Hand-over note: school customer, coding drone

The customer sells coding kits to schools and wants a small programmable quadcopter. Pupils write a program, and the craft flies it indoors. They expect 30,000 a year, sold in class sets. It is a cheap product, and cost decides most arguments.

What they need:
- It holds its place over the classroom floor by itself, where there is no satellite signal.
- The turning propellers stay within a 310 mm square. Ready to fly, it weighs no more than 135 g. There is no payload.
- It flies for 7 minutes on a charge. Full thrust is at least 1.8 times its weight, so that it can climb out of a bad program.
- A pupil changes the battery without tools.
- Propellers will break. A teacher must be able to change one with a small screwdriver, and see which kind goes where.
- A propeller that is held must stop being driven.
- Pupils can see from below which end is the front.
- It stands on a desk without its legs.

It must work with the rest of the kit:
- Clip-on guards, with a tongue 12.5 mm wide and 5.5 mm high, enter the outer end of each arm.
- Landing legs, with an oval peg 9 x 4.3 mm and just under 4 mm long, plug in under each arm.
- The charging cable serves one 3.7 V lithium cell. It has three flat blades, 4 mm long, 2.4 mm high and 0.6 mm thick, at 3 mm pitch: plus, temperature, minus.
- The hand controller works at 2.4 GHz. They want 50 m of range.

We would make it in our own toy-moulding shop. Shell walls under 0.9 mm don't fill reliably there, and assembly is by hand with small presses and screwdrivers.

The designer's answer:

**How much air four rotors must move**

The time in the air and the 3.7 V cell settle the layout. I aim at 106 g, but with shells at the shop's 0.9 mm I estimate about 121 g, so I size the rotors for that. Each carries 0.121 x 9.81 / 4 = 0.30 N in a hover, and I ask for 0.6 N at full thrust.

Small propellers straight on the motors are the cheapest choice. But the ideal power for a given lift goes as one over the diameter, so a 67.5 mm propeller needs twice the power of a 135 mm one, and the flight time would roughly halve. The 310 mm square would allow 151 mm propellers with 8 mm between their discs. I take 135 mm on a 143 mm rotor square. That sweeps 143 + 135 = 278 mm and keeps the 8 mm gap.

**Turning a large propeller with a cheap motor**

A 135 mm propeller needs about 3.7 mN m at 3,900 rpm to hover. A 7 x 20 mm brushed coreless motor gives 0.74 mN m per ampere, or 1.04 mN m at its rated 1.4 A, so it can't drive the propeller directly. Brushless motors could, but each needs its own three-phase controller, which a cheap product won't bear.

One spur stage solves it: 9 and 58 teeth of module 0.4, on 13.4 mm centres, a ratio of 6.44. At 90 % efficiency the rotor gets 0.74 x 6.44 x 0.9 = 4.3 mN m per ampere:
- Hover takes 3.7 / 4.3 = 0.86 A a motor.
- The rated current gives 6.0 mN m.
- Full thrust, at 5,600 rpm, needs 3.7 x (5,600 / 3,900)² = 7.6 mN m, or 1.8 A. That is above the rating, so it is for short climbs only.
- The 2 A limit gives 8.6 mN m.

Speed is tighter. At 1.8 A the 0.46 ohm winding leaves 2.9 V, which allows about 37,000 rpm, against 36,100 needed. The cell, wires and transistors lose some voltage too, so full thrust needs a freshly charged cell.

The teeth carry 8.6 / 11.6 = 0.74 N at most, little for a 2.2 mm nylon face. The pinion is acetal, which runs well against nylon.

**One piece that holds motor and rotor together**

Bearing seats could be moulded into the two shells, but then the gear centres would depend on how the shells meet. Instead each arm has a nylon carrier with the motor's sleeve and the rotor's tower in one moulding. Nylon also stands the press of oil-soaked bushes, which can crack stressed ABS.

Two sintered bushes, 2 x 4 x 3 mm, stand 17.3 mm apart, centre to centre. Ball bearings would cost more. The shaft is hardened 420 steel, headed from wire. In flight the head lifts the gear, and the gear's hub runs up against the lower bush. At rest a turned steel collar sits on the upper one. The end play is 0.5 mm, and it can shrink with damp nylon and scatter in the lengths.

Two flats on an acetal adaptor drive the propeller, and one screw holds it down. The screw carries no torque, so both hands use the same right-hand thread. Propellers are polypropylene, which bends in a knock. Each hand and its arms carry matching raised ticks, one or two.

**A shell that is also the frame**

A separate frame under a cover would add a piece and mass. I let two ABS shells form a closed X, parted on one level seam. Sixteen screws from below pull them together, and twelve of these clamp the carriers. The upper mould needs no slide; the lower needs one, for the battery's mouth.

Each pod is open below the gear and slotted above the motor for air. The guard slot is 13 x 5.9 mm. Four crush ribs grip each leg's peg.

**A battery that a pupil can push home**

A cell behind a screwed hatch needs a tool, and a loose lead invites a wrong connection. The cell goes in an ABS case that slides in from the rear onto three blades. A funnel and slowly closing walls guide it, and a sprung tongue with a 1.4 mm barb drops behind the sill. The same three poles take the charging cable.

The cell is 42 x 25 x 7.5 mm and holds 500 mAh: 3.7 x 0.5 = 1.85 Wh, or 0.12 h at 15 W: four motors at 0.86 A take 12.7 W, and the rest is for friction, lights and logic. Its 25 C rating allows 12.5 A, against 8 A with all four motors at their 2 A limit.

**Holding place over a floor**

Beacons round the room would need setting up for each lesson. A bought optical flow module looks down from a housing under the belly, and a barometer under foam gives height. The housing is also the foot, 28 x 32 mm, with the lens 1.5 mm inside it.

**Current, switch and wires**

The main board lies above the battery on four posts. The 0.5 A slide switch can't carry the motors' current, so it feeds the logic and lights and turns on a main transistor. A 10 A fuse protects the supply. A held motor would draw 8 A, so the processor reads a shunt for each motor, limits it to 2 A and stops all four.

Two motor wires and two light wires run down each arm through a slotted rib to plugs on the board. Blue lamps at the front and red at the rear shine down through clear windows. The flow module's lead loops outside under the nose and enters through a hole in the lower shell, ahead of the belly.

**Building and mending it**

The four drives, the board, the flow unit and the battery are built on the bench. Into the lower shell go the switch, windows, light boards, drives and main board, then the plugs. The upper shell closes over them and is screwed from below. The flow unit, propellers and battery follow from outside, so they can be replaced without opening the shells.

**Check against the brief**

- Swept square 310 mm: met, 278 mm.
- Mass 135 g: to be tested. I estimate 121 g, above my own 106 g aim, and the larger cell that the flight time needs makes it 125 g, before any larger case. Weigh the first set with that cell in it.
- Flight of 7 minutes: missed. The sum gives 7.4 minutes, but only by emptying the cell. With a fifth left in it that is 5.9, so it must hold about 650 mAh, which adds some 4 g. At the same charge for its size such a cell is 7.5 x 650 / 500 = 9.8 mm thick, and the case has 8.8 mm inside. Still to be worked out is a deeper case that clears the switch's terminals and lead below it, or a denser cell that still gives 8 A. The model doesn't have this yet, and it holds up the release.
- Thrust 1.8 times weight: to be tested. Four times 0.6 N is 2.0 times, with little speed to spare. At 125 g, 1.8 times is 0.55 N a rotor, which takes 1.64 A and about 3.4 V at each motor. Work out how far into the charge the cell gives that; if it fades early, the cell or the motors need less resistance.
- Holding place: to be tested, on plain floors too.
- Battery without tools: to be tested for the finger's force. A pack offered low and nose up can stop on the board's edge until its grip is lifted.
- Propeller change: met, one screw and matching ticks, though the arm's ticks are on its underside.
- Held propeller: to be tested. It rests on firmware. At the 2 A limit the tip pushes with 8.6 / 67.5 = 0.13 N. If the firmware hangs, the fuse passes a held motor's 8 A and the motor can burn, so a watchdog apart from the processor then switches off the main transistor.
- Front visible from below: to be tested. The lamps show it by colour. A colour-blind pupil may not tell red from green, so the front lamps are blue. Blue needs about 3 V, so try them on a low cell.
- Standing without legs: met. The housing reaches 3.8 mm below the rails, and even the cell's middle, 12 mm back, lies over its 13 mm. But the foot is small and the flow lead hangs almost as low. A nudge rocks the craft, at some angles onto the lead, until a pod or the battery touches.
- Guards, legs and charging blades: the guard's 12.5 x 5.5 mm tongue has its 13 x 5.9 mm slot, and the 4 mm blades have slots 4.3 mm deep at the same pitch, so both are met by size. The leg's pocket narrows to 9.03 x 4.43 mm at its roof, too close for a moulded 9 mm peg, and must be lengthened. The hold on the guard's tongue and the leg's peg is to be tested. The pack's socket is symmetrical, so nothing in it stops the cable from going in upside down, with plus and minus swapped. That can set the cell on fire. A key on the pack would help only if the cable's plug has something to key on, so the cell's protection circuit blocks a reversed charger. Try that with the kit's own cable before release.
- Range 50 m: to be tested, with a 31 mm quarter-wave aerial.
- Shell walls: met for the skin, 0.9 mm. Even a fine ring groove on each arm would leave only about 0.8 mm, so the arms have none. The eight outer screw wells break through the pods' edges, where a gap narrower than the well would leave thin lips. Each gap therefore opens to the well's full 3.5 mm, in a boss 5.3 mm across, which leaves (5.3 - 3.5) / 2 = 0.9 mm on either side. Watch the filling there.
- Hand assembly: met for pressing and screwing, but 34 screws are a lot of labour. The cell, switch and lights also have 13 soldered wire ends; ask the shop whether it can solder, or buy the cell with its socket on, and the switch and lights with their leads on.
- Programming: not shown. How a pupil's program gets into the craft is still to be settled.
- Cost: not costed. Price the moulds, parts and labour for 30,000 a year before release.

Two more weak spots remain. The flow lead is exposed and can snag; it needs a cover, which hasn't been drawn. The blades pass at 130 to 187 Hz, and I estimate that the rotor rocks on its carrier near 240 Hz, which needs a test.

design.py (build123d, millimetres) builds the pieces and their assembly, and ends with product, the parts list, where each made piece names the folder of its shop programs. Its other words: bodies: what moves as one, the first standing still; joins: how the copies of a body hold; joints: a tree, each at 0 in the pose drawn; after: joints that move first; holds_by: the pair that keeps a setting, or hand, or load; stops: copies that meet at the end of a range; couples: gears, screws, belts and cables; cables: drawn only; order: each copy with the way it comes from, and how far; show: about six seconds of the product at work; comes_out: pulls right out; limbs: a latch, tab or flap that bends as part of its piece; yearly: how many are made in a year; spec: the ratings, loads, sizes and flows of such a product; drives: what moves each axis; balances: it walks, flies, swims or balances; tolerances: datums, sizes and fits that matter, by piece. Part 1 of 2:

FILE: design.py
"""S1 coding drone: a geared, brushed quadcopter with a slide-in battery and an optical flow sensor.

The battery end is the rear, toward +x. The shells, and all that is fixed in them, have z = 0 in the plane of the seam.
In an arm, u runs out along the arm from the middle of the craft and v across it.
"""
import math
from functools import cache

from build123d import *


# Rotors
ROTOR_SQUARE = 143
AXIS_U = ROTOR_SQUARE / math.sqrt(2)
# Each arm: its heading, its rotor's turn (1 is anticlockwise from above) and where its blades stand
ARMS = {"rear right": (45, -1, 123), "front right": (135, 1, 59), "front left": (225, -1, 110), "rear left": (315, 1, 53)}
HAND_TICKS = {1: 1, -1: 2}
TICK, TICK_PITCH = (0.9, 3.6, 0.25), 1.9

# Spur stage
MODULE, PRESSURE_ANGLE = 0.4, 20
PINION_TEETH, GEAR_TEETH = 9, 58
SHIFT, ADDENDUM, BACKLASH = 0.4, 0.9, 0.08
CENTRES = MODULE * (PINION_TEETH + GEAR_TEETH) / 2
RATIO = GEAR_TEETH / PINION_TEETH
MOTOR_U = AXIS_U - CENTRES

# Skin
WALL, CASE_WALL, HOUSING_WALL, RIB = 0.9, 0.9, 1.1, 0.9
DRAFT, SLIGHT_DRAFT = 1, 0.6
POD_R = 17.6
CROWN_Z, CROWN_EDGE = 22.9, 4
SEAM_LEAN = 0.04
# Stations of half an arm, from the waist to the rotor: u on the ridge, and u and v on the seam
PLAN = ((0, 23.1, 23.1), (14, 30, 18), (31, 40, 14.2), (45, 50, 12), (57.5, 60, 10.2), (67, 68, 8.9),
        (74.5, 74.5, 8.5), (81.5, 81, 10), (88.5, 88, 12.9), (95, 95, 16.1), (AXIS_U, AXIS_U, POD_R))
# At each station: height on the ridge, fullness (2 is an ellipse), and the fall to either side of the ridge
UPPER = ((26, 2.6, 0.2), (23.2, 2.5, 0.2), (19.9, 2.45, 0.22), (17.1, 2.35, 0.25), (14.6, 2.2, 0.25), (12.6, 2.1, 0.2),
         (10.9, 2.1, 0.1), (10, 2.1, 0), (11, 2.2, 0), (12.2, 2.35, 0), (12.6, 2.4, 0))
LOWER = ((-26.6, 3, 0), (-24.7, 3, 0), (-20.9, 2.8, 0), (-16.5, 2.3, 0), (-13.6, 2.05, 0), (-11.8, 2.05, 0),
         (-10.8, 2.25, 0), (-10.6, 3, 0), (-10.6, 3.7, 0), (-10.7, 4.2, 0), (-10.7, 4.4, 0))
LEVELS = (0, 5, 13, 24, 37, 50, 63, 76, 85, 90)
# The shells meet with their full walls, and ribs of each reach past the seam to register the other
REGISTER_W, REGISTER_H, REGISTER_DEPTH, REGISTER_PLAY, REGISTER_LEAD_IN = 1.6, 2, 15, 0.15, (0.6, 1.2)
UPPER_REGISTERS, LOWER_REGISTERS = (1,), (3, 7, 10)  # their stations

# Top of a pod
CAP_R, CAP_TOP_R, CAP_FOOT_Z, CAP_Z, CAP_EDGE = 7, 5.4, 7, 22, 1
PIP_R, PIP_H = 1, 0.6
KEEPER_V, KEEPER_GAP = 2.4, 0.4  # two ribs in the cap keep the motor down
VENT_W, VENT_R, VENT_Z = 2.5, 3.9, 14.5
PLINTH_Z, PLINTH_R, PLINTH_CAP_R, PLINTH_DRAFT, PLINTH_EDGE, PLINTH_BLEND = 15.6, 5, 5.7, 5, 0.7, 1
GUARD_W, GUARD_H, GUARD_U = 13, 5.9, 112.2
DIMPLE_D, DIMPLE_Z = 2.2, 11.2

# Screws and their seats
SCREW_D, PILOT_D, CLEAR_D = 1.4, 1.1, 1.6
SHELL_SCREW_L, SMALL_SCREW_L = 7, 4
PROP_SCREW_D, PROP_SCREW_L, PROP_PILOT_D = 1.7, 5, 1.35
WELL_D, BOSS_D, SPIGOT_D, CLAMP_D = 3.4, 3.2, 3, 4
WELL_GRIP = 3
SPIGOT_PLAY, SPIGOT_L = 0.2, 0.8
POD_SCREW_R, POD_SCREW_ANGLE = 14.8, 52
# The wells break through the pod's edge in a V, which opens to a well's full width and is rounded off below the screw's seat
NOTCH_Z, NOTCH_H, NOTCH_ANGLE, NOTCH_ROUND = 1, 8.8, 11.36, 1.13
NECK_U, ROOT_U, ROOT_Z = 70, 52.5, 5.5
NECK_PILOT_Z, ROOT_PILOT_Z = 9.5, 14
POD_SCREWS = [(AXIS_U + POD_SCREW_R * math.cos(math.radians(POD_SCREW_ANGLE)), side * POD_SCREW_R * math.sin(math.radians(POD_SCREW_ANGLE))) for side in (1, -1)]
CARRIER_SEATS = [*POD_SCREWS, (NECK_U, 0)]

# Under an arm
LEG_L, LEG_W, LEG_H, LEG_Z, LEG_DRAFT, LEG_EDGE = 13, 7.8, 11, -21.6, 16, 1.7
LEG_POCKET, LEG_NOTCH_W, LEG_NOTCH_H = (9.2, 4.6), 3, 2.6
LEG_POCKET_H, LEG_RIB_U, LEG_RIB_W, LEG_GRIP, LEG_LEAD_IN = 4, 1.7, 0.6, 0.25, (1.2, 75)  # four crush ribs grip a leg's peg
ARM_TICK_U, ARM_TICK_Z = 86.5, -10.9
POD_OPENING_D = 21  # the gear runs open to the air below
GUARD_RIB_U, GUARD_STUB_V, GUARD_STUB = 114, 5.2, (1.7, 1.5)
GUIDE_U, GUIDE_V, GUIDE_W, GUIDE_Z, GUIDE_TOP = 62, 4, 1.4, -5, -0.6  # slotted rib for the wires
LIGHT_U, LIGHT_L, LIGHT_W, LIGHT_SEAT_Z = 78.4, 9.6, 6.4, -8.8  # arm lights
WINDOW_L, WINDOW_W, WINDOW_H, WINDOW_T = 8.6, 5, 1.8, 1
LIGHT_PAD, LIGHT_PLAY = (2.6, 1.9), 0.4
PCB_T = 0.8

# Belly
BELLY_X, BELLY_W, BELLY_Z, BELLY_CORNER, BELLY_NOSE, BELLY_EDGE = (-19.5, 19), 46, -29.2, 5, 4, 1.2
TUNNEL_X, TUNNEL_W = 34, 43.4
RAIL_L, RAIL_RAMP, RAIL_T, RAIL_Z = 24.6, 1, 1.1, -31.2
FLOOR_Z = BELLY_Z + WALL
SPRUE_X, SPRUE_D = 10.3, 3.4
LEAD_HOLE, LEAD_HOLE_SIZE = (-29, -15), (4.2, 7.6)  # the flow lead's plug passes it
# A funnel leads the battery between two walls, which close in so slowly that it can't wedge; its keels end on a ledge at the foot of each
FUNNEL_X, FUNNEL_Y, BAY_Y, BAY_WALL_Z, BAY_WALL_FALL = (17.5, 27.3), 21, (14.4, 15.7), -12.5, (6, 28)
LEDGE_X, LEDGE_Y, LEDGE_RAMP = 8, 12.6, 12
LEAD_GUIDES, LEAD_GUIDE_W, LEAD_GUIDE_Z = (12.8, -14.2), 4.4, (-25.6, -22.5)  # two slotted ribs hold the switch's lead under the battery
BUTTRESS_Y, BUTTRESS_Z, BUTTRESS_GAP = 3, -6, 0.15  # two ribs behind the plug take the push on the battery

# Battery
GRIP_X, GRIP_W, GRIP_Z, GRIP_CORNER, GRIP_EDGE = (28, 47), 41, (-26.4, -2.5), 4.5, 1.8
GRIP_CROWN, GRIP_SLOPE, GRIP_SLOPE_X = 1.8, 14, 33
NOSE_X, NOSE_CORNER, CASE_W, CASE_Z = -24, 2.5, 28.5, (-15.5, -4.9)
NOSE_LEAD_IN = (0.5, 1.6)  # below and above
SPLIT_Z = sum(CASE_Z) / 2
BAY_PLAY, SILL_X, GRIP_LEAD_IN = 0.25, 32.5, 0.5
# Two keels below and two runners above make the pack as high as the bay's mouth, and keep it level with the blades
KEEL_Y, KEEL_GAP, RUNNER_Y, RUNNER_GAP, RUNNER_RAMP = 13.5, 0.2, 6.8, 0.25, 6
KEEL_X = (NOSE_X + 1.8, NOSE_X + 1.8 + CASE_Z[0] - GRIP_Z[0])  # from and to where a keel's prow falls
FIN_X = 16  # from here a fin on each side widens to the grip, and centres it in the mouth
CELL, CELL_X = (42, 25, 7.5), 12  # cell 752540 with its protection circuit
CELL_LEAD_Y, CELL_STOP_Y, CELL_PLAY = 5.5, 9, 0.3
CELL_PAD, PAD_CORNER = (30, 16, 2), 1
CASE_SCREWS = [(x, side * y) for x, y in ((NOSE_X + 2.9, 11), (38.5, 17.3)) for side in (1, -1)]
CASE_GRIP = 1
TONGUE_X, TONGUE_W, TONGUE_GAP, BARB_H, BARB_PLAY = (30, 44.8), 26, 1, 1.4, 0.5  # latch
BUTTON_X, BUTTON_H, LATCH_TURN, LATCH_STOP_W, LATCH_STOP_GAP = (34.7, 36.2), 2.9, 6.5, 4, 1.4  # its button and its stop
POWER_SOCKET, POWER_FLANGE, POWER_TAIL, BLADE, BLADE_LEAD_IN = (5, 9, 4.4), (1, 11, 6), (2.5, 0.4, 1.6), (4, 0.6, 2.4), 0.45
BLADE_PITCH = 3
BLADES = (BLADE_PITCH, 0, -BLADE_PITCH)  # plus, thermistor and minus

# Main board
BOARD_X, BOARD_W, BOARD_Z, BOARD_CORNER = (-28.5, 19.5), 40, -2.4, 3
BOARD_TOP = BOARD_Z + PCB_T
BOARD_SCREWS = [(x, side * y) for x, y in ((-16, 16.5), (15, 17.7)) for side in (1, -1)]
POST_D = 3.8
BOARD_PINS, BOARD_PIN_D = [(-14.1, 18), (12.6, -18)], 1.4
POWER_PLUG_L = 4
POWER_PLUG_X = NOSE_X - POWER_PLUG_L / 2
BAROMETER, FOAM, FOAM_HOLE_D = (-1.5, 16.4), (7, 7, 2), 3.6
AERIAL_PAD, AERIAL_D, AERIAL_L, AERIAL_RISE = (17.6, 3.5), 0.7, 31, 10  # a quarter wave at 2.4 GHz
# Wire connectors: pins, pitch, and length, width and height of the socket
MOTOR_CONNECTOR = (2, 2, 5.9, 4.5, 6)  # JST PH
SMALL_CONNECTOR = (2, 1.25, 4.25, 3.2, 4.2)  # Molex PicoBlade
FLOW_CONNECTOR = (4, 1.25, 6.75, 3.2, 4.2)
SOCKET_WALL, PLUG_PROUD, PLUG_GRIP = 0.5, 1.5, 0.06
# Where they stand on the board: x, y and turn
MOTOR_SOCKETS = [(7.5, 16.5, 180), (-9, 16.5, 0), (-9, -16.5, 0), (7.5, -16.5, 180)]
LIGHT_SOCKETS = [(16.3, 10, 90), (-25, 15, 90), (-25, -15, 90), (16.3, -10, 90)]
SWITCH_SOCKET, FLOW_SOCKET = (-25, 8.5, 90), (-25, -8.3, 90)

# Slide switch SS-12F15, across the craft behind the housing; its lever goes toward +y to switch on
SWITCH_AT, SWITCH_Z, SWITCH_HOLES, SWITCH_TRAVEL = (20.5, 0), -24.2, 15, 3
SWITCH_BODY, SWITCH_FLANGE, SWITCH_LEVER = (10.6, 5.7, 4), (19.5, 5.7, 0.4), (2.8, 2.8, 7)
SWITCH_SCREWS = [(SWITCH_AT[0], SWITCH_AT[1] + side * SWITCH_HOLES / 2) for side in (1, -1)]
NEST_PLAY, NEST_H = 0.3, 1

# Belly housing and flow module; without its legs, the craft stands on the housing
HOUSING, HOUSING_CORNER, HOUSING_EDGE, EAR_W, EAR_T, EAR_PLAY = (28, 32, 5.8), 4, 0.8, 5.5, 1, 0.3
HOUSING_SCREWS = [(7, -19), (-2, 19)]
FLOW_X, FLOW_BOARD, FLOW_Z, FLOW_LENS_D, FLOW_LENS_L = -2.2, (19, 17, 0.8), BELLY_Z, 6, 4.3
FLOW_HOLES, FLOW_LEAD_X, FLOW_PLAY = [(7, -5.5), (-7, 5.5)], -1, 0.4
FLOW_SCREWS = [(FLOW_X + x, y) for x, y in FLOW_HOLES]
HOUSING_NOTCH_X, HOUSING_NOTCH_W, HOUSING_NOTCH_H, LENS_COLLAR_H = -4.5, 9, 3.8, 1.8
SEAM_Z = HOUSING[2] - BELLY_Z

# Coreless motor 7 x 20
CORELESS_MOTOR_D = 7  # can diameter
CORELESS_MOTOR_L = 20  # can length, without the front bearing's nose
CORELESS_MOTOR_SHAFT = 1.0  # shaft diameter
CORELESS_MOTOR_E = 5  # shaft length from the front face
CORELESS_MOTOR_NOSE = 2.5  # diameter of the front bearing's nose
CORELESS_MOTOR_WIRE = 0.8  # lead diameter over its sleeve
MOTOR_Z = -3.4
PINION_L, PINION_BORE = 4, 0.97

DECK_T, DECK_U, SPOKE_W = 1.1, 113.1, 4.4
EYE_D, DECK_PLAY = 5.2, 0.2
GUSSET_H, SPINE_H = (10, 3.5), 3  # gussets from the tower to the eyes, and a spine under the tail
TOWER_D, TOWER_Z, TOWER_PLAY = 7, (-2.8, 17.1), 0.6
SLEEVE_D, SLEEVE_TOP, SLEEVE_SLOT, MOTOR_GRIP_L, SLEEVE_RIBS = 9, 12, 2.6, 2.5, 3
SHAFT_D, BUSH_D, BUSH_L, BUSH_PROUD, JOURNAL_PLAY, END_PLAY = 2, 4, 3, 0.2, 0.03, 0.5
COLLAR_D, COLLAR_L, COLLAR_BORE, COLLAR_CHAMFER = 4.3, 1.7, 2.05, 0.15
COLLAR_Z = TOWER_Z[1] + BUSH_PROUD
ADAPTOR_Z = COLLAR_Z + COLLAR_L
GEAR_HUB_TOP = TOWER_Z[0] - BUSH_PROUD - END_PLAY
GEAR_Z, GEAR_FACE, GEAR_WEB, GEAR_HUB_D, GEAR_RIM_R = -7.7, 2.2, 0.8, 4.2, 9.9
GEAR_HOLES, GEAR_HOLE_D, GEAR_HOLE_R = 5, 4.6, 6.2
GEAR_KNURL_D, TOP_KNURL_D, TOP_KNURL_L, SHAFT_CHAMFER = 2.1, 1.8, 6, 0.2
SHAFT_HEAD_D, SHAFT_HEAD_L = 2.9, 0.9
KNURL_GRIP, SEAT_GRIP, CRUSH_GRIP, LEAD_IN = 0.08, 0.07, 0.2, 0.3
SEAT_LIMITS, KNURL_LIMITS, PINION_LIMITS = (-0.035, 0.035), (-0.025, 0.025), (-0.04, 0.02)  # on the diameters of the press fits
GUARD_STOP_U, GUARD_STOP_H = 110.5, 6
ADAPTOR_D, ADAPTOR_L, ADAPTOR_FLATS, ADAPTOR_ROUND_L = 4.3, 13, 3.4, 6.5

# Propeller
PROP_D, HUB_TOP_Z, HUB_D, HUB_RECESS_D, HUB_FLOOR, HUB_PLAY = 135, 38, 6.3, 4.7, 1.2, 0.1
HUB_FLARE, HUB_EDGE = (1.8, 6.5), 0.4
BLADE_TICK_R, BLADE_PIP_R, BLADE_PIP_D = 12, 8.3, 1.2
LEAD_V, ROOT_CHORD_R, WIDEST_R, WIDEST_V, TIP_V, TIP_CORNER, BLADE_CORNER = 6.3, 5, 21, -15.2, -4.5, 5.2, 7
# Blade sections: radius, front and back of the section, their heights below the top of the hub, camber, thickness
BLADE_ROWS = ((0, 7.5, -7.5, -1.5, -1.5, 0.85, 1.3), (7, 7.3, -9.5, -0.5, -4.4, 1.1, 1.25), (14, 7.3, -13.5, 0, -7.6, 1.5, 1.15),
              (21, 7.3, -16, 0.1, -10, 1.9, 1.05), (29, 7.3, -15, 0, -9.3, 1.8, 1), (38, 7.3, -13, -0.1, -7.7, 1.4, 0.95),
              (48, 7.3, -10.5, -0.2, -5.9, 1, 0.9), (58, 7.3, -8, -0.3, -4.2, 0.6, 0.85), (69, 7.3, -5.5, -0.5, -2.6, 0.3, 0.8))
BLADE_EDGE = 0.7

UP = (Align.CENTER, Align.CENTER, Align.MIN)
DOWN = (Align.CENTER, Align.CENTER, Align.MAX)


def each_arm():
    return PolarLocations(0, len(ARMS), 45)


def post(d, start, end, draft=SLIGHT_DRAFT):
    """A round post or core pin along z, d across at its tip, z = start, and wider toward its root, z = end."""
    root = d / 2 + abs(end - start) * math.tan(math.radians(draft))
    low, high = (d / 2, root) if start < end else (root, d / 2)
    foot = Plane.XY.offset(min(start, end))
    return Solid.make_cone(low, high, abs(end - start), foot) if draft else Solid.make_cylinder(d / 2, abs(end - start), foot)


def block(x, y, start, end, draft=SLIGHT_DRAFT, corner=0):
    """A rib or a block between two x and two y at its tip, z = start, and wider toward its root, z = end."""
    with BuildPart() as part:
        with BuildSketch(Plane.XY.offset(start)):
            with Locations((sum(x) / 2, sum(y) / 2)):
                size = abs(x[1] - x[0]), abs(y[1] - y[0])
                RectangleRounded(*size, corner) if corner else Rectangle(*size)
        spread = abs(end - start) * math.tan(math.radians(draft))
        with BuildSketch(Plane.XY.offset(end)):
            with Locations((sum(x) / 2, sum(y) / 2)):
                size = [s + 2 * spread for s in size]
                RectangleRounded(*size, corner + spread) if corner else Rectangle(*size)
        loft(ruled=True)
    return part.part


def ramped(rib, x, z, size, way=1, angle=45):
    """A rib whose top corner at x, z is cut down by size; way is the side of x that the corner points to."""
    return rib.split(Plane((x, 0, z - size), z_dir=(way * math.tan(math.radians(angle)), 0, 1)), keep=Keep.BOTTOM)


def about(middle, size):
    return middle - size / 2, middle + size / 2


def ticks(turn, x, start, end):
    """The ticks of that hand, side by side about x."""
    count = HAND_TICKS[turn]
    return [block(about(x + (k - (count - 1) / 2) * TICK_PITCH, TICK[0]), about(0, TICK[1]), start, end, DRAFT) for k in range(count)]


# The skin

def section(station, row):
    """Points of a station, from the seam to the ridge."""
    (ridge, u, v), (high, full, fall) = station, row
    out, points = Vector(u - ridge, v), []
    for angle in map(math.radians, LEVELS):
        across, up = abs(math.cos(angle)), math.sin(angle)
        reach = (across ** full + up ** full) ** (-1 / full)
        across, up = across * reach, up * reach
        lean = 1 - SEAM_LEAN * up * abs(high) / out.length
        points.append(Vector(ridge, 0, up * (high - fall * across * out.length)) + out * across * lean)
    return points


def flow_line(points, level):
    """A curve through one level of all stations. It leaves the waist squarely and meets the pod's round end."""
    run = [0]
    for a, b in zip(PLAN, PLAN[1:]):
        run.append(run[-1] + math.dist(a[1:], b[1:]))
    share = math.cos(math.radians(level))
    start = Vector(1, -1).normalized() * share if level < 90 else Vector(0.02, 0)
    return Edge.make_spline(list(points), [start, Vector(1, 0)], parameters=run, scale=False)


@cache
def flank(rows, inset=0):
    """Half an arm, from the waist to the rotor's axis, lying inset below the outside."""
    grid = [section(station, row) for station, row in zip(PLAN, rows)]
    if inset:
        outside, side = flank(rows), math.copysign(1, rows[0][0])
        for points in grid:
            for k, point in enumerate(points):
                normal = outside.normal_at(point)
                normal *= math.copysign(1, normal.Z * side)
                if k == len(points) - 1:
                    points[k] = point - Vector(0, 0, inset / normal.Z)
                elif k == 0:
                    points[k] = point - Vector(normal.X, normal.Y).normalized() * inset
                else:
                    points[k] = point - normal * inset
        grid[0] = [Vector((p.X + p.Y) / 2, (p.X + p.Y) / 2, p.Z) for p in grid[0]]
        grid[0][-1] = Vector(0, 0, rows[0][0] - side * inset)
        grid[-1] = [Vector(AXIS_U, p.Y, p.Z) for p in grid[-1]]
    return Shell.make_loft([Wire([flow_line(points, level)]) for points, level in zip(zip(*grid), LEVELS)]).face()


def all_round(shapes):
    return [shape.rotate(Axis.Z, heading) for heading, _, _ in ARMS.values() for shape in shapes]


@cache
def skin(rows, inset=0):
    """All that lies between the seam's plane and one half of the skin."""
    side = flank(rows, inset)
    end = side.edges().sort_by(Axis.X)[-1]
    faces = all_round([side, side.mirror(Plane.XZ), Face.revolve(end, -180, Axis((AXIS_U, 0, 0), (0, 0, 1)))])
    rim = [edge for face in faces for edge in face.edges() if abs(edge.center().Z) < 1e-4]
    return Solid(Shell([*faces, Face(Wire(rim))])).fix()


def seam_face(rows, inset):
    return skin(rows, inset).faces().filter_by(GeomType.PLANE)[0]


def register(keep):
    """The web (bottom) or the tip (top) of a rib on the lower shell's wall, which lies at x = 0 and has its inside toward +x."""
    face, (lead_in, lead_h) = WALL + REGISTER_PLAY, REGISTER_LEAD_IN
    with BuildPart() as rib:
        add(block((WALL / 2, WALL + REGISTER_W), about(0, RIB), REGISTER_H, -REGISTER_DEPTH))
        with BuildSketch(Plane.XZ):
            Polygon((0, 0), (face, 0), (face + 0.05, REGISTER_H - lead_h), (face + lead_in, REGISTER_H), (0, REGISTER_H), align=None)
        extrude(amount=RIB, both=True, mode=Mode.SUBTRACT)
        split(bisect_by=Plane.XY, keep=keep)
    return rib.part


def on_seam(stations):
    """Places on both sides of all arms, with x pointing in from the seam."""
    seam, places = flow_line([Vector(u, v) for _, u, v in PLAN], 0), []
    for _, u, v in (PLAN[k] for k in stations):
        along = seam.tangent_at(Vector(u, v))
        inward = math.degrees(math.atan2(-along.X, along.Y))
        places += [Rot(0, 0, heading) * Pos(u, side * v) * Rot(0, 0, side * inward) for heading, _, _ in ARMS.values() for side in (1, -1)]
    return places


def upper_registers(keep):
    rib = register(keep).mirror(Plane.XY)
    return [place * rib for place in on_seam(UPPER_REGISTERS)]


def lower_registers(keep):
    """Along the arms, and in the middle of each waist but the battery's."""
    waists = [Rot(0, 0, heading) * Pos(-math.hypot(*PLAN[0][1:]), 0) for heading in (-90, 0, 90)]
    rib = register(keep)
    return [place * rib for place in on_seam(LOWER_REGISTERS) + waists]


# Upper shell

def pod_top(inset):
    """The motor cap, and the plinth that runs from it to the rotor's tower."""
    with BuildPart() as top:
        with BuildSketch(Plane.XY.offset(PLINTH_Z - inset)):
            with BuildLine():
                cap_r, tower_r = PLINTH_CAP_R - inset, PLINTH_R - inset
                tilt = math.asin((cap_r - tower_r) / CENTRES)
                along, across = math.sin(tilt), math.cos(tilt)
                inner = [(MOTOR_U + cap_r * along, side * cap_r * across) for side in (1, -1)]
                outer = [(AXIS_U + tower_r * along, side * tower_r * across) for side in (1, -1)]
                Polyline(outer[0], inner[0], inner[1], outer[1])
                ThreePointArc(outer[0], (AXIS_U + tower_r, 0), outer[1])
            make_face()
        extrude(amount=CAP_FOOT_Z - PLINTH_Z + inset, taper=-PLINTH_DRAFT)
        if not inset:
            fillet([edge for edge in top.edges().group_by(Axis.Z)[-1] if edge.center().X > MOTOR_U + 1], PLINTH_EDGE)
        with BuildSketch(Plane.XZ) as profile:
            foot, head = MOTOR_U + CAP_R - inset, MOTOR_U + CAP_TOP_R - inset
            Polygon((MOTOR_U, CAP_FOOT_Z - 1), (foot, CAP_FOOT_Z - 1), (head, CAP_Z - inset), (MOTOR_U, CAP_Z - inset), align=None)
            fillet(profile.vertices().group_by(Axis.Y)[-1].sort_by(Axis.X)[-1], max(CAP_EDGE - inset, 0.3))
        revolve(axis=Axis((MOTOR_U, 0, 0), (0, 0, 1)))
        if not inset:
            with BuildSketch(Plane.XZ):
                with BuildLine():
                    Polyline((MOTOR_U, CAP_Z + PIP_H), (MOTOR_U, CAP_Z), (MOTOR_U + PIP_R, CAP_Z))
                    TangentArc((MOTOR_U, CAP_Z + PIP_H), (MOTOR_U + PIP_R, CAP_Z), tangent=(1, 0))
                make_face()
            revolve(axis=Axis((MOTOR_U, 0, 0), (0, 0, 1)))
    return top.part


def is_foot(edge):
    """Whether a cap or a plinth meets the pod in this edge."""
    box = edge.bounding_box()
    u, v = zip(*(((abs(p.X) + abs(p.Y)) / math.sqrt(2), abs(abs(p.X) - abs(p.Y)) / math.sqrt(2)) for p in (edge @ 0.3, edge @ 0.6)))
    near = MOTOR_U - CAP_R - 1 < min(u) and max(u) < AXIS_U + CAP_R and 0.001 < max(v) < CAP_R + 1
    return near and CAP_FOOT_Z < box.min.Z and box.max.Z < PLINTH_Z - 2 * PLINTH_EDGE


@cache
def upper_form():
    """The upper shell, solid."""
    with BuildPart() as form:
        add(skin(UPPER))
        split(bisect_by=Plane.XY.offset(CROWN_Z), keep=Keep.BOTTOM)
        fillet(form.faces().sort_by(Axis.Z)[-1].edges(), CROWN_EDGE)
        top = pod_top(0)
        with each_arm():
            add(top)
        fillet([edge for edge in form.edges() if is_foot(edge)], PLINTH_BLEND)
    return form.part


@cache
def guard_slots():
    with BuildPart() as slots:
        slot = block((GUARD_U - 1, AXIS_U + POD_R + 2), about(0, GUARD_W), GUARD_H, -1, DRAFT)
        with each_arm():
            add(slot)
    return slots.part


@cache
def upper_room():
    """The room under the upper shell, round its bosses, cheeks and keepers."""
    pilot_l = SHELL_SCREW_L - WELL_GRIP + 0.6
    with BuildPart() as bosses:
        with Locations(*POD_SCREWS):
            add(post(CLAMP_D, 0, 11))
        with Locations((NECK_U, 0)):
            add(post(CLAMP_D, 0, 13))
        with Locations((ROOT_U, 0)):
            add(post(BOSS_D, ROOT_Z, 17))
        for side in (1, -1):
            add(block((GUARD_U, AXIS_U + POD_R), (side * (GUARD_W / 2 - 0.5), side * (GUARD_W / 2 + RIB)), 0, 11))
            add(block(about(MOTOR_U, RIB), (side * KEEPER_V, side * CAP_R), MOTOR_Z + CORELESS_MOTOR_L + KEEPER_GAP, CAP_Z))
    with BuildPart() as pilots:
        with Locations(*CARRIER_SEATS, (ROOT_U, 0, ROOT_Z)):
            add(post(PILOT_D, pilot_l, -1, 0))
        # Beyond the screw, the pins of the tall bosses taper
        for u, start, tip in ((NECK_U, pilot_l, NECK_PILOT_Z), (ROOT_U, ROOT_Z + pilot_l, ROOT_PILOT_Z)):
            with Locations((u, 0, start)):
                Cone(PILOT_D / 2, PILOT_D / 2 - 0.1, tip - start, align=UP)
    with BuildPart() as room:
        add(skin(UPPER, WALL))
        split(bisect_by=Plane.XY.offset(CROWN_Z - WALL), keep=Keep.BOTTOM)
        fillet(room.faces().sort_by(Axis.Z)[-1].edges(), CROWN_EDGE - WALL)
        top = pod_top(WALL)
        with each_arm():
            add(top)
            add(bosses.part, mode=Mode.SUBTRACT)
            add(pilots.part)
        add(upper_registers(Keep.BOTTOM), mode=Mode.SUBTRACT)
        add(guard_slots())
    return room.part


@cache
def upper_openings():
    """Vents, tower holes and dimples: what is formed from above."""
    with BuildPart() as vent:
        with BuildSketch(Plane.YZ.offset(VENT_R)):
            with BuildLine():
                half, spread = VENT_W / 2, (CAP_Z - VENT_Z) * math.tan(math.radians(DRAFT))
                Polyline((-half, VENT_Z + half), (-half - spread, CAP_Z + 1), (half + spread, CAP_Z + 1), (half, VENT_Z + half))
                ThreePointArc((-half, VENT_Z + half), (0, VENT_Z), (half, VENT_Z + half))
            make_face()
        extrude(amount=CAP_R - VENT_R)
        add(block((VENT_R + 0.15, 2 * CAP_R), about(0, VENT_W + 0.2), VENT_Z - 0.1, CAP_Z + 1, DRAFT, VENT_W / 2), mode=Mode.INTERSECT)
    with BuildPart() as arm:
        with Locations((MOTOR_U, 0)):
            with PolarLocations(0, 2, 135, 180):
                add(vent.part)
            # The outer two end on the plinth
            with PolarLocations(0, 2, -45, 180):
                add(vent.part & block((0, CAP_R + 1), about(0, CAP_R), PLINTH_Z + 0.4, CAP_Z + 2))
        with Locations((AXIS_U, 0)):
            add(post(TOWER_D + TOWER_PLAY, PLINTH_Z - WALL - 0.2, PLINTH_Z + 1))
        with Locations((NECK_U, 0, DIMPLE_Z)):
            Sphere(DIMPLE_D * 0.6, align=UP)
    with BuildPart() as openings:
        with each_arm():
            add(arm.part)
    return openings.part


def make_upper_shell():
    with BuildPart() as shell:
        add(upper_form())
        add(upper_room(), mode=Mode.SUBTRACT)
        add(upper_openings(), mode=Mode.SUBTRACT)
        add(upper_registers(Keep.TOP))
    return shell.part


# Lower shell

def belly(inset):
    """The tub of the battery bay with a rail along each side, and the tunnel that runs from it to the rear."""
    front, rear, low = BELLY_X[0] + inset, BELLY_X[1] - inset, BELLY_Z + inset
    with BuildPart() as tub:
        add(block((front, rear), about(0, BELLY_W - 2 * inset), RAIL_Z, -7, DRAFT, BELLY_CORNER - inset))
        with BuildSketch(Plane.XZ) as profile:
            rail = [(-RAIL_L / 2 - RAIL_RAMP, low), (-RAIL_L / 2, RAIL_Z), (RAIL_L / 2, RAIL_Z), (RAIL_L / 2 + RAIL_RAMP, low)]
            Polygon((front - 1, -6), (front + 0.1, low), *([] if inset else rail), (rear + 1, low), (rear + 1, -6), align=None)
            fillet(profile.vertices().sort_by_distance((front, low))[0], BELLY_NOSE - inset)
            if not inset:
                fillet(profile.vertices().group_by(Axis.Y)[0], 1)
        extrude(amount=BELLY_W, both=True, mode=Mode.INTERSECT)
        if not inset:
            add(block(about(0, 2 * RAIL_L), about(0, BELLY_W - 2 * RAIL_T), BELLY_Z, RAIL_Z - 1, DRAFT), mode=Mode.SUBTRACT)
        tunnel = block((RAIL_L / 2 + 2, SILL_X if inset else TUNNEL_X), about(0, TUNNEL_W - 2 * inset), low, -7, DRAFT, 2 - inset)
        add(tunnel if inset else tunnel.fillet(BELLY_EDGE, tunnel.edges().group_by(Axis.Z)[0]))
    return tub.part


def leg_socket():
    with BuildPart() as stub:
        with BuildSketch(Plane.XY.offset(LEG_Z)):
            with Locations((ROOT_U, 0)):
                SlotOverall(LEG_L, LEG_W)
        extrude(amount=LEG_H, taper=-LEG_DRAFT)
        fillet(stub.edges().group_by(Axis.Z)[0], LEG_EDGE)
    return stub.part


def leg_hollow():
    """Cores a leg socket out from inside the arm, down to the roof of its pocket."""
    rise = LEG_POCKET_H + CASE_WALL
    grow = 2 * (rise * math.tan(math.radians(LEG_DRAFT)) - CASE_WALL)
    with BuildPart() as hollow:
        with BuildSketch(Plane.XY.offset(LEG_Z + rise)):
            with Locations((ROOT_U, 0)):
                SlotOverall(LEG_L + grow, LEG_W + grow)
        extrude(amount=LEG_H - rise, taper=-LEG_DRAFT)
    return hollow.part


def leg_pocket():
    """The pocket for a leg's peg. Its crush ribs hold the peg, and its notch keys it."""
    rib = ramped(block((-1, LEG_GRIP), about(0, LEG_RIB_W), 0, -LEG_POCKET_H), LEG_GRIP, 0, LEG_LEAD_IN[0], angle=LEG_LEAD_IN[1])
    with BuildPart() as pocket:
        with BuildSketch(Plane.XY.offset(LEG_Z - 1)):
            with Locations((ROOT_U, 0)):
                SlotOverall(*LEG_POCKET)
        extrude(amount=LEG_POCKET_H + 1, taper=DRAFT)
        add(block((ROOT_U, ROOT_U + LEG_L), about(0, LEG_NOTCH_W), LEG_Z + LEG_NOTCH_H, LEG_Z - 1, DRAFT))
        with Locations(*(Pos(ROOT_U + way * LEG_RIB_U, side * LEG_POCKET[1] / 2, LEG_Z + LEAD_IN) * Rot(180, 0, side * 90) for way in (1, -1) for side in (1, -1))):
            add(rib, mode=Mode.SUBTRACT)
    return pocket.part


def well_notch():
    with BuildPart() as notch:
        with BuildSketch(Plane.YZ.offset(POD_SCREW_R)) as vee:
            half, foot = NOTCH_H * math.tan(math.radians(NOTCH_ANGLE)), NOTCH_Z - NOTCH_H
            Polygon((0, NOTCH_Z), (-half, foot), (-half - 0.1, foot - NOTCH_H), (half + 0.1, foot - NOTCH_H), (half, foot), align=None)
            fillet(vee.vertices().sort_by(Axis.Y)[-1], NOTCH_ROUND)
        extrude(amount=POD_R - POD_SCREW_R + 0.5)
    return notch.part


@cache
def lower_form():
    """The lower shell, solid."""
    with BuildPart() as form:
        add(skin(LOWER))
        add(belly(0))
        with Locations((SPRUE_X, 0)):
            add(post(SPRUE_D, RAIL_Z, BELLY_Z + 0.5, 2))
        for heading, turn, _ in ARMS.values():
            add([tick.rotate(Axis.Z, heading) for tick in ticks(turn, ARM_TICK_U, ARM_TICK_Z, ARM_TICK_Z + WALL)])
        stub = leg_socket()
        with each_arm():
            add(stub)
            with Locations((ROOT_U, 0)):
                add(post(WELL_D + 4, ROOT_Z, -1, 0))
    return form.part


def bay_side():
    """The right side of the bay: its funnel, its wall, which falls toward the front post, and the ledge for a keel."""
    (throat, mouth), front, ledge_z = FUNNEL_X, BOARD_SCREWS[0][0], GRIP_Z[0] - KEEL_GAP
    flare = math.atan2(FUNNEL_Y - BAY_Y[1], mouth - throat)
    with BuildPart() as side:
        with BuildSketch(Plane.XY.offset(BAY_WALL_Z)):
            Polygon((front, BAY_Y[0]), (throat, BAY_Y[1]), (mouth, FUNNEL_Y), (mouth - RIB * math.sin(flare), FUNNEL_Y + RIB * math.cos(flare)),
                    (throat - RIB * math.tan(flare / 2), BAY_Y[1] + RIB), (front, BAY_Y[0] + RIB), align=None)
        extrude(amount=BELLY_Z - BAY_WALL_Z, taper=-SLIGHT_DRAFT)
        add(ramped(side.part, BAY_WALL_FALL[0], BAY_WALL_Z, 0, -1, BAY_WALL_FALL[1]), mode=Mode.REPLACE)
        add(ramped(block((KEEL_X[1], LEDGE_X), (LEDGE_Y, BAY_Y[0] + RIB), ledge_z, BELLY_Z), LEDGE_X, ledge_z, ledge_z - FLOOR_Z + 0.1, angle=LEDGE_RAMP))
    return side.part


def switch_nest():
    """Two posts, with lugs that take the ends of the switch's flange between them."""
    length, width = SWITCH_FLANGE[0] + NEST_PLAY, SWITCH_FLANGE[1] + NEST_PLAY
    with BuildPart() as nest:
        for side, (x, y) in zip((1, -1), SWITCH_SCREWS):
            add(block(about(x, width + 2 * RIB), about(y, RIB), SWITCH_Z + NEST_H, BELLY_Z))
            add(block(about(x, RIB), (y, SWITCH_AT[1] + side * (length / 2 + RIB)), SWITCH_Z + NEST_H, BELLY_Z))
        add(block(about(SWITCH_AT[0], width), about(SWITCH_AT[1], length), SWITCH_Z, SWITCH_Z + NEST_H, 12), mode=Mode.SUBTRACT)
        with Locations(*SWITCH_SCREWS):
            add(post(BOSS_D, SWITCH_Z, BELLY_Z))
            add(post(PILOT_D, SWITCH_Z - SMALL_SCREW_L - 0.1, SWITCH_Z, 0), mode=Mode.SUBTRACT)
    return nest.part


@cache
def lower_room():
    """The room in the lower shell, round its wells, ribs and posts."""
    well = WELL_D + 2 * RIB
    with BuildPart() as arm:
        with Locations(*CARRIER_SEATS):
            add(post(well, -DECK_T, -14))
            add(post(SPIGOT_D + SPIGOT_PLAY, -DECK_T - SPIGOT_L, -DECK_T, 3), mode=Mode.SUBTRACT)
        with Locations((ROOT_U, 0)):
            add(post(well, ROOT_Z + 1, -19))
        add(block(about(GUARD_RIB_U, RIB), about(0, 2 * POD_SCREWS[0][1] - well), 0, -12))
        for side in (1, -1):
            add(block((GUARD_RIB_U, GUARD_RIB_U + GUARD_STUB[0]), about(side * GUARD_STUB_V, GUARD_STUB[1]), 0, -12))
        add(block(about(GUIDE_U, RIB), about(0, 2 * POD_R), GUIDE_TOP, -15))
        for side in (1, -1):
            add(block(about(GUIDE_U, 3), about(side * GUIDE_V, GUIDE_W), GUIDE_Z, 0), mode=Mode.SUBTRACT)
        # Frame for the light window and its board
        add(block(about(LIGHT_U, LIGHT_L + LIGHT_PLAY + 2 * RIB), about(0, LIGHT_W + LIGHT_PLAY + 2 * RIB), LIGHT_SEAT_Z + WINDOW_T + PCB_T, -12))
        add(block(about(LIGHT_U, LIGHT_L + LIGHT_PLAY), about(0, LIGHT_W + LIGHT_PLAY), LIGHT_SEAT_Z, -6), mode=Mode.SUBTRACT)
    with BuildPart() as bay:
        add(bay_side())
        mirror(about=Plane.XZ)
        back = NOSE_X - POWER_PLUG_L - BUTTRESS_GAP
        for side in (1, -1):
            add(ramped(block((2 * back, back), about(side * BUTTRESS_Y, RIB), BUTTRESS_Z, BELLY_Z), back, BUTTRESS_Z, 1))
        with Locations(*BOARD_PINS):
            add(post(BOARD_PIN_D, BOARD_TOP, BELLY_Z))
            add(post(BOARD_PIN_D - 2 * LEAD_IN, BOARD_TOP + 2 * LEAD_IN, BOARD_TOP, math.degrees(math.atan(0.5))))
        with Locations(*BOARD_SCREWS):
            add(post(POST_D, BOARD_Z, BELLY_Z))
            add(post(PILOT_D, BOARD_Z - SMALL_SCREW_L - 0.4, BOARD_Z, 0), mode=Mode.SUBTRACT)
        add(switch_nest())
        for x in LEAD_GUIDES:
            add(block(about(x, RIB), about(0, LEAD_GUIDE_W), LEAD_GUIDE_Z[1], BELLY_Z))
            add(block(about(x, 3), about(0, GUIDE_W), *LEAD_GUIDE_Z), mode=Mode.SUBTRACT)
        with Locations(*HOUSING_SCREWS):
            add(post(BOSS_D, BELLY_Z + SMALL_SCREW_L + 0.6, BELLY_Z))
    with BuildPart() as room:
        add(skin(LOWER, WALL))
        extrude(seam_face(LOWER, WALL), ROOT_Z + 2, dir=(0, 0, 1))
        add(belly(WALL))
        hollow = leg_hollow()
        with each_arm():
            add(hollow)
            add(arm.part, mode=Mode.SUBTRACT)
        add(bay.part, mode=Mode.SUBTRACT)
        add(lower_registers(Keep.BOTTOM), mode=Mode.SUBTRACT)
    return room.part


@cache
def lower_openings():
    """Screw wells, leg sockets, windows and cored holes: what is formed from below."""
    with BuildPart() as arm:
        for places, top in ((CARRIER_SEATS, 0), ([(ROOT_U, 0)], ROOT_Z)):
            with Locations(*places):
                add(post(WELL_D, top - WELL_GRIP, LEG_Z - 1))
                add(post(CLEAR_D, top, top - WELL_GRIP - 1, 0))
        with Locations((AXIS_U, 0)):
            add(post(POD_OPENING_D, -8.5, -12, DRAFT))
            with PolarLocations(0, 2, -POD_SCREW_ANGLE, 4 * POD_SCREW_ANGLE):
                add(well_notch())
        add(block(about(LIGHT_U, WINDOW_L + 0.1), about(0, WINDOW_W + 0.1), LIGHT_SEAT_Z, -12, DRAFT, 1.2))
        add(leg_pocket())
    with BuildPart() as openings:
        with each_arm():
            add(arm.part)
        with Locations(*BOARD_SCREWS):
            add(post(POST_D - 2 * RIB, BOARD_Z - SMALL_SCREW_L - 1.3, BELLY_Z - 1))
        with Locations(*HOUSING_SCREWS):
            add(post(PILOT_D, BELLY_Z + SMALL_SCREW_L - 0.3, BELLY_Z - 1, 0))
        add(block(about(SWITCH_AT[0], SWITCH_LEVER[1] + 1), about(SWITCH_AT[1], SWITCH_LEVER[0] + SWITCH_TRAVEL + 1), FLOOR_Z + 0.2, BELLY_Z - 1, DRAFT, 0.6))
        # The flow board stands in this window, which lies off the housing's middle, so that the housing fits one way round only
        add(block(about(FLOW_X, FLOW_BOARD[0] + FLOW_PLAY), about(0, FLOW_BOARD[1] + FLOW_PLAY), FLOOR_Z + 0.2, BELLY_Z - 1, 5))
        add(block(*map(about, LEAD_HOLE, LEAD_HOLE_SIZE), -9, BELLY_Z, DRAFT, 1.5))
    return openings.part


def grip_outline(play):
    """The battery's grip seen from behind: crowned on top, and leaning in from the joint of its halves."""
    half, (low, high) = GRIP_W / 2 + play, (GRIP_Z[0] - play, GRIP_Z[1] + play)
    lean = math.tan(math.radians(DRAFT))
    foot, shoulder = half - (SPLIT_Z - low) * lean, half - (high - GRIP_CROWN - SPLIT_Z) * lean
    with BuildSketch(Plane.YZ) as outline:
        with BuildLine():
            Polyline((-shoulder, high - GRIP_CROWN), (-half, SPLIT_Z), (-foot, low), (foot, low), (half, SPLIT_Z), (shoulder, high - GRIP_CROWN))
            ThreePointArc((-shoulder, high - GRIP_CROWN), (0, high), (shoulder, high - GRIP_CROWN))
        make_face()
        fillet([corner for corner in outline.vertices() if abs(corner.Y - SPLIT_Z) > 1], GRIP_EDGE + play)
    return outline.sketch


@cache
def bay_mouth():
    """The opening for the battery, formed by a side core."""
    with BuildPart() as mouth:
        loft([grip_outline(BAY_PLAY).translate((SILL_X - 2, 0, 0)), grip_outline(BAY_PLAY + 0.2).translate((GRIP_X[1], 0, 0))], ruled=True)
    return mouth.part


def make_lower_shell():
    with BuildPart() as shell:
        add(lower_form())
        add(lower_room(), mode=Mode.SUBTRACT)
        add(lower_openings(), mode=Mode.SUBTRACT)
        add(bay_mouth(), mode=Mode.SUBTRACT)
        add(lower_registers(Keep.TOP))
    return shell.part


# Propellers: z = 0 is the top of the hub

def blade_height(row, v):
    """The middle surface of a blade section at v."""
    _, front, back, z_front, z_back, camber, _ = row
    t = (front - v) / (front - back)
    return z_front + (z_back - z_front) * t + 4 * camber * t * (1 - t)


def blade_sections(section_of):
    """The sections of both blades, from tip to tip; section_of gives one as two rows of (v, z)."""
    wires = []
    for way, rows in ((-1, BLADE_ROWS[:0:-1]), (1, BLADE_ROWS)):
        for row in rows:
            top, bottom = ([Vector(way * row[0], way * v, z) for v, z in line][::way] for line in section_of(row))
            curves = [Edge.make_spline(line, parameters=list(range(len(line)))) for line in (top, bottom[::-1])]
            wires.append(Wire([curves[0], Edge.make_line(top[-1], bottom[-1]), curves[1], Edge.make_line(bottom[0], top[0])]))
    return wires


def aerofoil(row):
    steps = [(row[1] + (row[2] - row[1]) * k / 6, BLADE_EDGE + (row[6] - BLADE_EDGE) * math.sin(math.pi * k / 6)) for k in range(7)]
    return [[(v, blade_height(row, v) + side * thick / 2) for v, thick in steps] for side in (1, -1)]


def under_blades(row):
    steps = [row[1] + (row[2] - row[1]) * k / 6 for k in range(7)]
    return [(v, blade_height(row, v)) for v in steps], [(v, -25) for v in steps]


def drive_flats(play, low):
    """The adaptor's driving end, which begins at z = low: round, with two flats."""
    with BuildPart() as seat:
        with BuildSketch(Plane.XY.offset(low)):
            Circle((ADAPTOR_D + play) / 2)
            Rectangle(2 * ADAPTOR_D, ADAPTOR_FLATS + play, mode=Mode.INTERSECT)
        extrude(amount=ADAPTOR_L - ADAPTOR_ROUND_L, taper=SLIGHT_DRAFT)
    return seat.part


HUB_L = HUB_TOP_Z - ADAPTOR_Z
HUB_SEAT = ADAPTOR_L - HUB_L


def hub():
    """A tube that flares into the blades."""
    neck = HUB_D / 2 + (HUB_L - HUB_FLARE[1]) * math.tan(math.radians(SLIGHT_DRAFT))
    with BuildPart() as tube:
        with BuildSketch(Plane.XZ):
            with BuildLine():
                side = Line((HUB_D / 2, -HUB_L), (neck, -HUB_FLARE[1]))
                flare = TangentArc(side @ 1, (neck + HUB_FLARE[0], 0.5), tangent=side % 1)
                Polyline(flare @ 1, (0, 0.5), (0, -HUB_L), side @ 0)
            make_face()
        revolve(axis=Axis.Z)
    return tube.part

def propeller_form(turn):
    """An anticlockwise propeller, with the ticks of that turn and a pip on one blade."""
    tip, blades = PROP_D / 2, Solid.make_loft(blade_sections(aerofoil))
    with BuildPart() as marks:
        add(ticks(turn, -BLADE_TICK_R, 1, -HUB_FLARE[1]))
        with Locations((-BLADE_PIP_R, 0)):
            add(post(BLADE_PIP_D, 1, -HUB_FLARE[1]))
        add(blades.translate((0, 0, TICK[2])), mode=Mode.INTERSECT)
    with BuildPart() as propeller:
        add(blades)
        with BuildSketch(Plane.XY.offset(-15)) as plan:
            blade = [(ROOT_CHORD_R, -LEAD_V), (WIDEST_R, WIDEST_V), (tip, TIP_V), (tip, LEAD_V)]
            Polygon(*blade, *((-r, -v) for r, v in blade), align=None)
            fillet([corner for corner in plan.vertices() if abs(corner.X) < tip - 1], BLADE_CORNER)
            fillet([corner for corner in plan.vertices() if abs(corner.X) > tip - 1], TIP_CORNER)
        extrude(amount=20, mode=Mode.INTERSECT)
        add(hub() & Solid.make_loft(blade_sections(under_blades)))
        add(post(HUB_RECESS_D - 0.1, HUB_SEAT + HUB_FLOOR, 2), mode=Mode.SUBTRACT)
        fillet([edge for edge in propeller.edges() if edge.bounding_box().diagonal < 2 * HUB_RECESS_D and edge.bounding_box().min.Z > -1
                and math.hypot((edge @ 0.5).X, (edge @ 0.5).Y) < HUB_D / 2], HUB_EDGE)
        add(post(PROP_SCREW_D + 0.2, HUB_SEAT + HUB_FLOOR, HUB_SEAT, 0), mode=Mode.SUBTRACT)
        add(drive_flats(HUB_PLAY, ADAPTOR_ROUND_L - HUB_L), mode=Mode.SUBTRACT)
        add(post(ADAPTOR_D + HUB_PLAY + 0.05, ADAPTOR_ROUND_L + 0.3 - HUB_L, -HUB_L), mode=Mode.SUBTRACT)
        add(marks.part)
    return propeller.part


def make_propeller_a():
    """Turns anticlockwise."""
    return propeller_form(1)


def make_propeller_b():
    """Turns clockwise."""
    with BuildPart() as propeller:
        add(propeller_form(-1))
        mirror(about=Plane.XZ, mode=Mode.REPLACE)
    return propeller.part


# Drive: the carrier has its origin on the rotor's axis, in the plane of the seam

BUSH_SEATS = (TOWER_Z[0] - BUSH_PROUD, COLLAR_Z - BUSH_L)
PINION_D = MODULE * (PINION_TEETH + 2 * (ADDENDUM + SHIFT))
LIGHT_TOP = LIGHT_SEAT_Z + WINDOW_T + PCB_T


def bore(d, floor, mouth, lead_in=LEAD_IN):
    """A straight seat along z, with a lead-in at its mouth."""
    way = math.copysign(1, mouth - floor)
    with BuildPart() as seat:
        with BuildSketch(Plane.XZ):
            corners = [(0, floor), (d / 2, floor), (d / 2, mouth - way * lead_in), (d / 2 + lead_in * 0.6, mouth), (0, mouth)]
            Polygon(*corners[::int(way)], align=None)
        revolve(axis=Axis.Z)
    return seat.part


def carrier_bores():
    """What is formed from above, and what from below."""
    with BuildPart() as above:
        add(bore(BUSH_D - SEAT_GRIP, BUSH_SEATS[1], TOWER_Z[1]))
        with Locations((-CENTRES, 0)):
            # The can is gripped at its foot, and by three crush ribs up the drafted, slit sleeve
            add(post(CORELESS_MOTOR_D + 0.04, MOTOR_Z + MOTOR_GRIP_L, SLEEVE_TOP))
            with PolarLocations(CORELESS_MOTOR_D / 2 + 0.3, SLEEVE_RIBS):
                add(post(0.6 + CRUSH_GRIP, SLEEVE_TOP - 1.5, MOTOR_Z, 0), mode=Mode.SUBTRACT)
            add(post(CORELESS_MOTOR_D - SEAT_GRIP, MOTOR_Z, MOTOR_Z + MOTOR_GRIP_L, 0))
            add(block((-SLEEVE_D, 0), about(0, SLEEVE_SLOT), 1, SLEEVE_TOP))
    with BuildPart() as below:
        add(bore(BUSH_D - SEAT_GRIP, BUSH_SEATS[0] + BUSH_L, TOWER_Z[0]))
        add(post(BUSH_D - 0.8, BUSH_SEATS[1], BUSH_SEATS[0] + BUSH_L))
        with Locations((-CENTRES, 0)):
            add(post(PINION_D + 0.5, MOTOR_Z, MOTOR_Z - RIB, DRAFT))
    return above.part, below.part


def spigot(root):
    """A spigot that hangs from z = root, with a lead-in."""
    with BuildPart() as stub:
        add(post(SPIGOT_D, root - SPIGOT_L, root))
        chamfer(stub.edges().sort_by(Axis.Z)[0], LEAD_IN / 2)
    return stub.part


def make_carrier():
    seats = [(u - AXIS_U, v) for u, v in CARRIER_SEATS]
    (ear_u, ear_v), tail, front = seats[0], seats[2][0], DECK_U - AXIS_U
    with BuildPart() as carrier:
        with BuildSketch():
            half = [(tail, SPOKE_W / 2), (-CENTRES - 5, SPOKE_W / 2 + 0.6), (-CENTRES, SLEEVE_D / 2 + 0.6), (0, SLEEVE_D / 2 + 0.5),
                    (ear_u - 2, ear_v + 1.2), (ear_u + 1, ear_v + 1.2), (front, ear_v - 1)]
            Polygon(*((u, -v) for u, v in half), *half[::-1], align=None)
            with Locations(*seats):
                Circle(EYE_D / 2)
            with BuildSketch(mode=Mode.INTERSECT):
                Circle(POD_R - WALL - DECK_PLAY)
                Rectangle(2 * CENTRES * 3, 2 * POD_R, align=(Align.MAX, Align.CENTER))
        extrude(amount=-DECK_T)
        # Each eye is closed round its screw, and a spigot under it sits in the top of the screw's well
        with Locations(*seats):
            add(spigot(-DECK_T))
            Hole(CLEAR_D / 2)
        add(post(TOWER_D, TOWER_Z[1], 0))
        add(post(TOWER_D, TOWER_Z[0], -DECK_T))
        fillet(carrier.edges().group_by(Axis.Z)[-1], 0.4)
        with Locations((-CENTRES, 0)):
            add(post(SLEEVE_D, SLEEVE_TOP, 0))
            add(post(SLEEVE_D, MOTOR_Z - RIB, -DECK_T))
        add(block((-CENTRES + 2, 0), about(0, RIB), SLEEVE_TOP - 1, 0))
        reach = POD_SCREW_R - CLAMP_D / 2 - LEAD_IN
        fall = math.degrees(math.atan2(GUSSET_H[0] - GUSSET_H[1], reach - TOWER_D / 2))
        with PolarLocations(0, 2, -POD_SCREW_ANGLE, 4 * POD_SCREW_ANGLE):
            add(ramped(block((0, reach), about(0, RIB), GUSSET_H[0], 0), TOWER_D / 2 + 0.5, GUSSET_H[0], 0, angle=fall))
        add(block((tail + WELL_D / 2 + RIB + LEAD_IN, -CENTRES - SLEEVE_D / 2 + 0.5), about(0, RIB), -DECK_T - SPINE_H, -DECK_T))
        # The guard's tongue slides over the deck against this wall
        add(block(about(GUARD_STOP_U - AXIS_U, RIB), about(0, GUARD_W - 1), GUARD_STOP_H, 0))
        add(block((0, GUARD_STOP_U - AXIS_U), about(0, RIB), GUARD_STOP_H, 0))
        # This keel holds the light board down
        add(block(about(LIGHT_U - AXIS_U, LIGHT_L - 3), about(0, RIB), LIGHT_TOP, -DECK_T))
        add(list(carrier_bores()), mode=Mode.SUBTRACT)
    return carrier.part


def gear_outline(teeth, shift, backlash):
    """Involute teeth, the first on +x."""
    angle = math.radians(PRESSURE_ANGLE)
    pitch = MODULE * teeth / 2
    base, root, tip = pitch * math.cos(angle), pitch - MODULE * (1.25 - shift), pitch + MODULE * (ADDENDUM + shift)
    thick = MODULE * (math.pi / 2 + 2 * shift * math.tan(angle)) - backlash

    def at(radius, tooth, side):
        roll = math.acos(min(base / radius, 1))
        turn = 2 * math.pi * tooth / teeth + side * (thick / 2 / pitch + math.tan(angle) - angle - math.tan(roll) + roll)
        return Vector(radius * math.cos(turn), radius * math.sin(turn))

    low, edges = max(base, root), []
    for tooth in range(teeth):
        for side in (-1, 1):
            edges.append(Edge.make_three_point_arc(*(at(r, tooth, side) for r in (low, (2 * low + tip) / 3, tip))))
            if root < low:
                edges.append(Edge.make_line(at(root, tooth, side), at(low, tooth, side)))
        edges.append(Edge.make_line(at(tip, tooth, -1), at(tip, tooth, 1)))
        edges.append(Edge.make_line(at(root, tooth, 1), at(root, tooth + 1, -1)))
    face = Face(Wire(edges))
    return face if face.normal_at().Z > 0 else -face


def make_main_gear():
    hub_l, recess = GEAR_HUB_TOP - GEAR_Z, (GEAR_FACE - GEAR_WEB) / 2
    with BuildPart() as gear:
        extrude(gear_outline(GEAR_TEETH, -SHIFT, BACKLASH), GEAR_FACE)
        add(post(2 * GEAR_RIM_R, recess, 0, 10), mode=Mode.SUBTRACT)
        add(post(2 * GEAR_RIM_R, GEAR_FACE - recess, GEAR_FACE, 10), mode=Mode.SUBTRACT)
        add(post(GEAR_HUB_D, hub_l, recess))
        add(post(GEAR_HUB_D, 0, recess))
        with PolarLocations(GEAR_HOLE_R, GEAR_HOLES):
            Hole(GEAR_HOLE_D / 2)
        add(bore(GEAR_KNURL_D - KNURL_GRIP, hub_l, 0), mode=Mode.SUBTRACT)
    return gear.part


def make_pinion():
    with BuildPart() as pinion:
        extrude(gear_outline(PINION_TEETH, SHIFT, 0), PINION_L)
        add(bore(PINION_BORE, 0, PINION_L), mode=Mode.SUBTRACT)
    return pinion.part


GEAR_KNURL_L = GEAR_HUB_TOP - GEAR_Z
SHOULDER = ADAPTOR_Z - GEAR_Z
SHAFT_L = SHOULDER + TOP_KNURL_L


def make_rotor_shaft():
    """Hardened, and knurled for the gear and the adaptor. The gear stops on the head, at z = 0; the upper knurl passes through the bushes."""
    # The knurls are drawn as plain rounds
    with BuildPart() as shaft:
        Cylinder(SHAFT_HEAD_D / 2, SHAFT_HEAD_L, align=DOWN)
        Cylinder(GEAR_KNURL_D / 2, GEAR_KNURL_L, align=UP)
        Cylinder((SHAFT_D - JOURNAL_PLAY) / 2, SHOULDER, align=UP)
        Cylinder(TOP_KNURL_D / 2, SHAFT_L, align=UP)
        rims = shaft.edges().filter_by(GeomType.CIRCLE).sort_by(Axis.Z)
        chamfer([rims[0], rims[-1]], SHAFT_CHAMFER)
    return shaft.part


def make_collar():
    with BuildPart() as collar:
        Cylinder(COLLAR_D / 2, COLLAR_L, align=UP)
        chamfer(collar.edges().filter_by(GeomType.CIRCLE), COLLAR_CHAMFER)
        Hole(COLLAR_BORE / 2)
    return collar.part


def adaptor_bores():
    """The screw's pilot, and the seat on whose floor the shaft's end stops, which sets the rotor's end play."""
    return bore(PROP_PILOT_D, ADAPTOR_L - PROP_SCREW_L, ADAPTOR_L), bore(TOP_KNURL_D - KNURL_GRIP, TOP_KNURL_L, 0, 0.15)


def make_adaptor():
    with BuildPart() as adaptor:
        add(post(ADAPTOR_D - 0.1, 0, ADAPTOR_ROUND_L))
        add(drive_flats(0, ADAPTOR_ROUND_L))
        chamfer(adaptor.edges().group_by(Axis.Z)[-1], LEAD_IN)
        add(list(adaptor_bores()), mode=Mode.SUBTRACT)
    return adaptor.part


def make_bush():
    with BuildPart() as bush:
        Cylinder(BUSH_D / 2, BUSH_L, align=UP)
        chamfer(bush.edges().filter_by(GeomType.CIRCLE), 0.15)
        Hole(SHAFT_D / 2)
    return bush.part


def make_coreless_motor_can():
    with BuildPart() as can:
        with Locations((0, 0, -CORELESS_MOTOR_L / 2)):
            Cylinder(CORELESS_MOTOR_D / 2, CORELESS_MOTOR_L)
        fillet(can.edges().group_by(Axis.Z)[-1], 0.4)  # drawn can: rounded at the front, rolled over the plastic cap at the rear
        with Locations((0, 0, 0.2)):
            Cylinder(CORELESS_MOTOR_NOSE / 2, 0.6)
        with Locations((0, 0, -CORELESS_MOTOR_L)):
            Cylinder(CORELESS_MOTOR_D / 2 - 0.5, 0.8, mode=Mode.SUBTRACT)  # the rear cap lies 0.4 inside the rim
        with PolarLocations(CORELESS_MOTOR_D * 0.3, 3, 90):
            Hole(0.35, 0.6)  # vent dimples
        with Locations((0, 0, 0.5)):
            Hole(CORELESS_MOTOR_SHAFT / 2 + 0.03, CORELESS_MOTOR_L - 1.5)
    return can.part


def make_coreless_motor_shaft():
    with BuildPart() as shaft:
        with Locations((0, 0, CORELESS_MOTOR_E)):
            Cylinder(CORELESS_MOTOR_SHAFT / 2, CORELESS_MOTOR_E + CORELESS_MOTOR_L - 3, align=(Align.CENTER, Align.CENTER, Align.MAX))
        chamfer(shaft.edges().group_by(Axis.Z)[-1], 0.1)
    return shaft.part
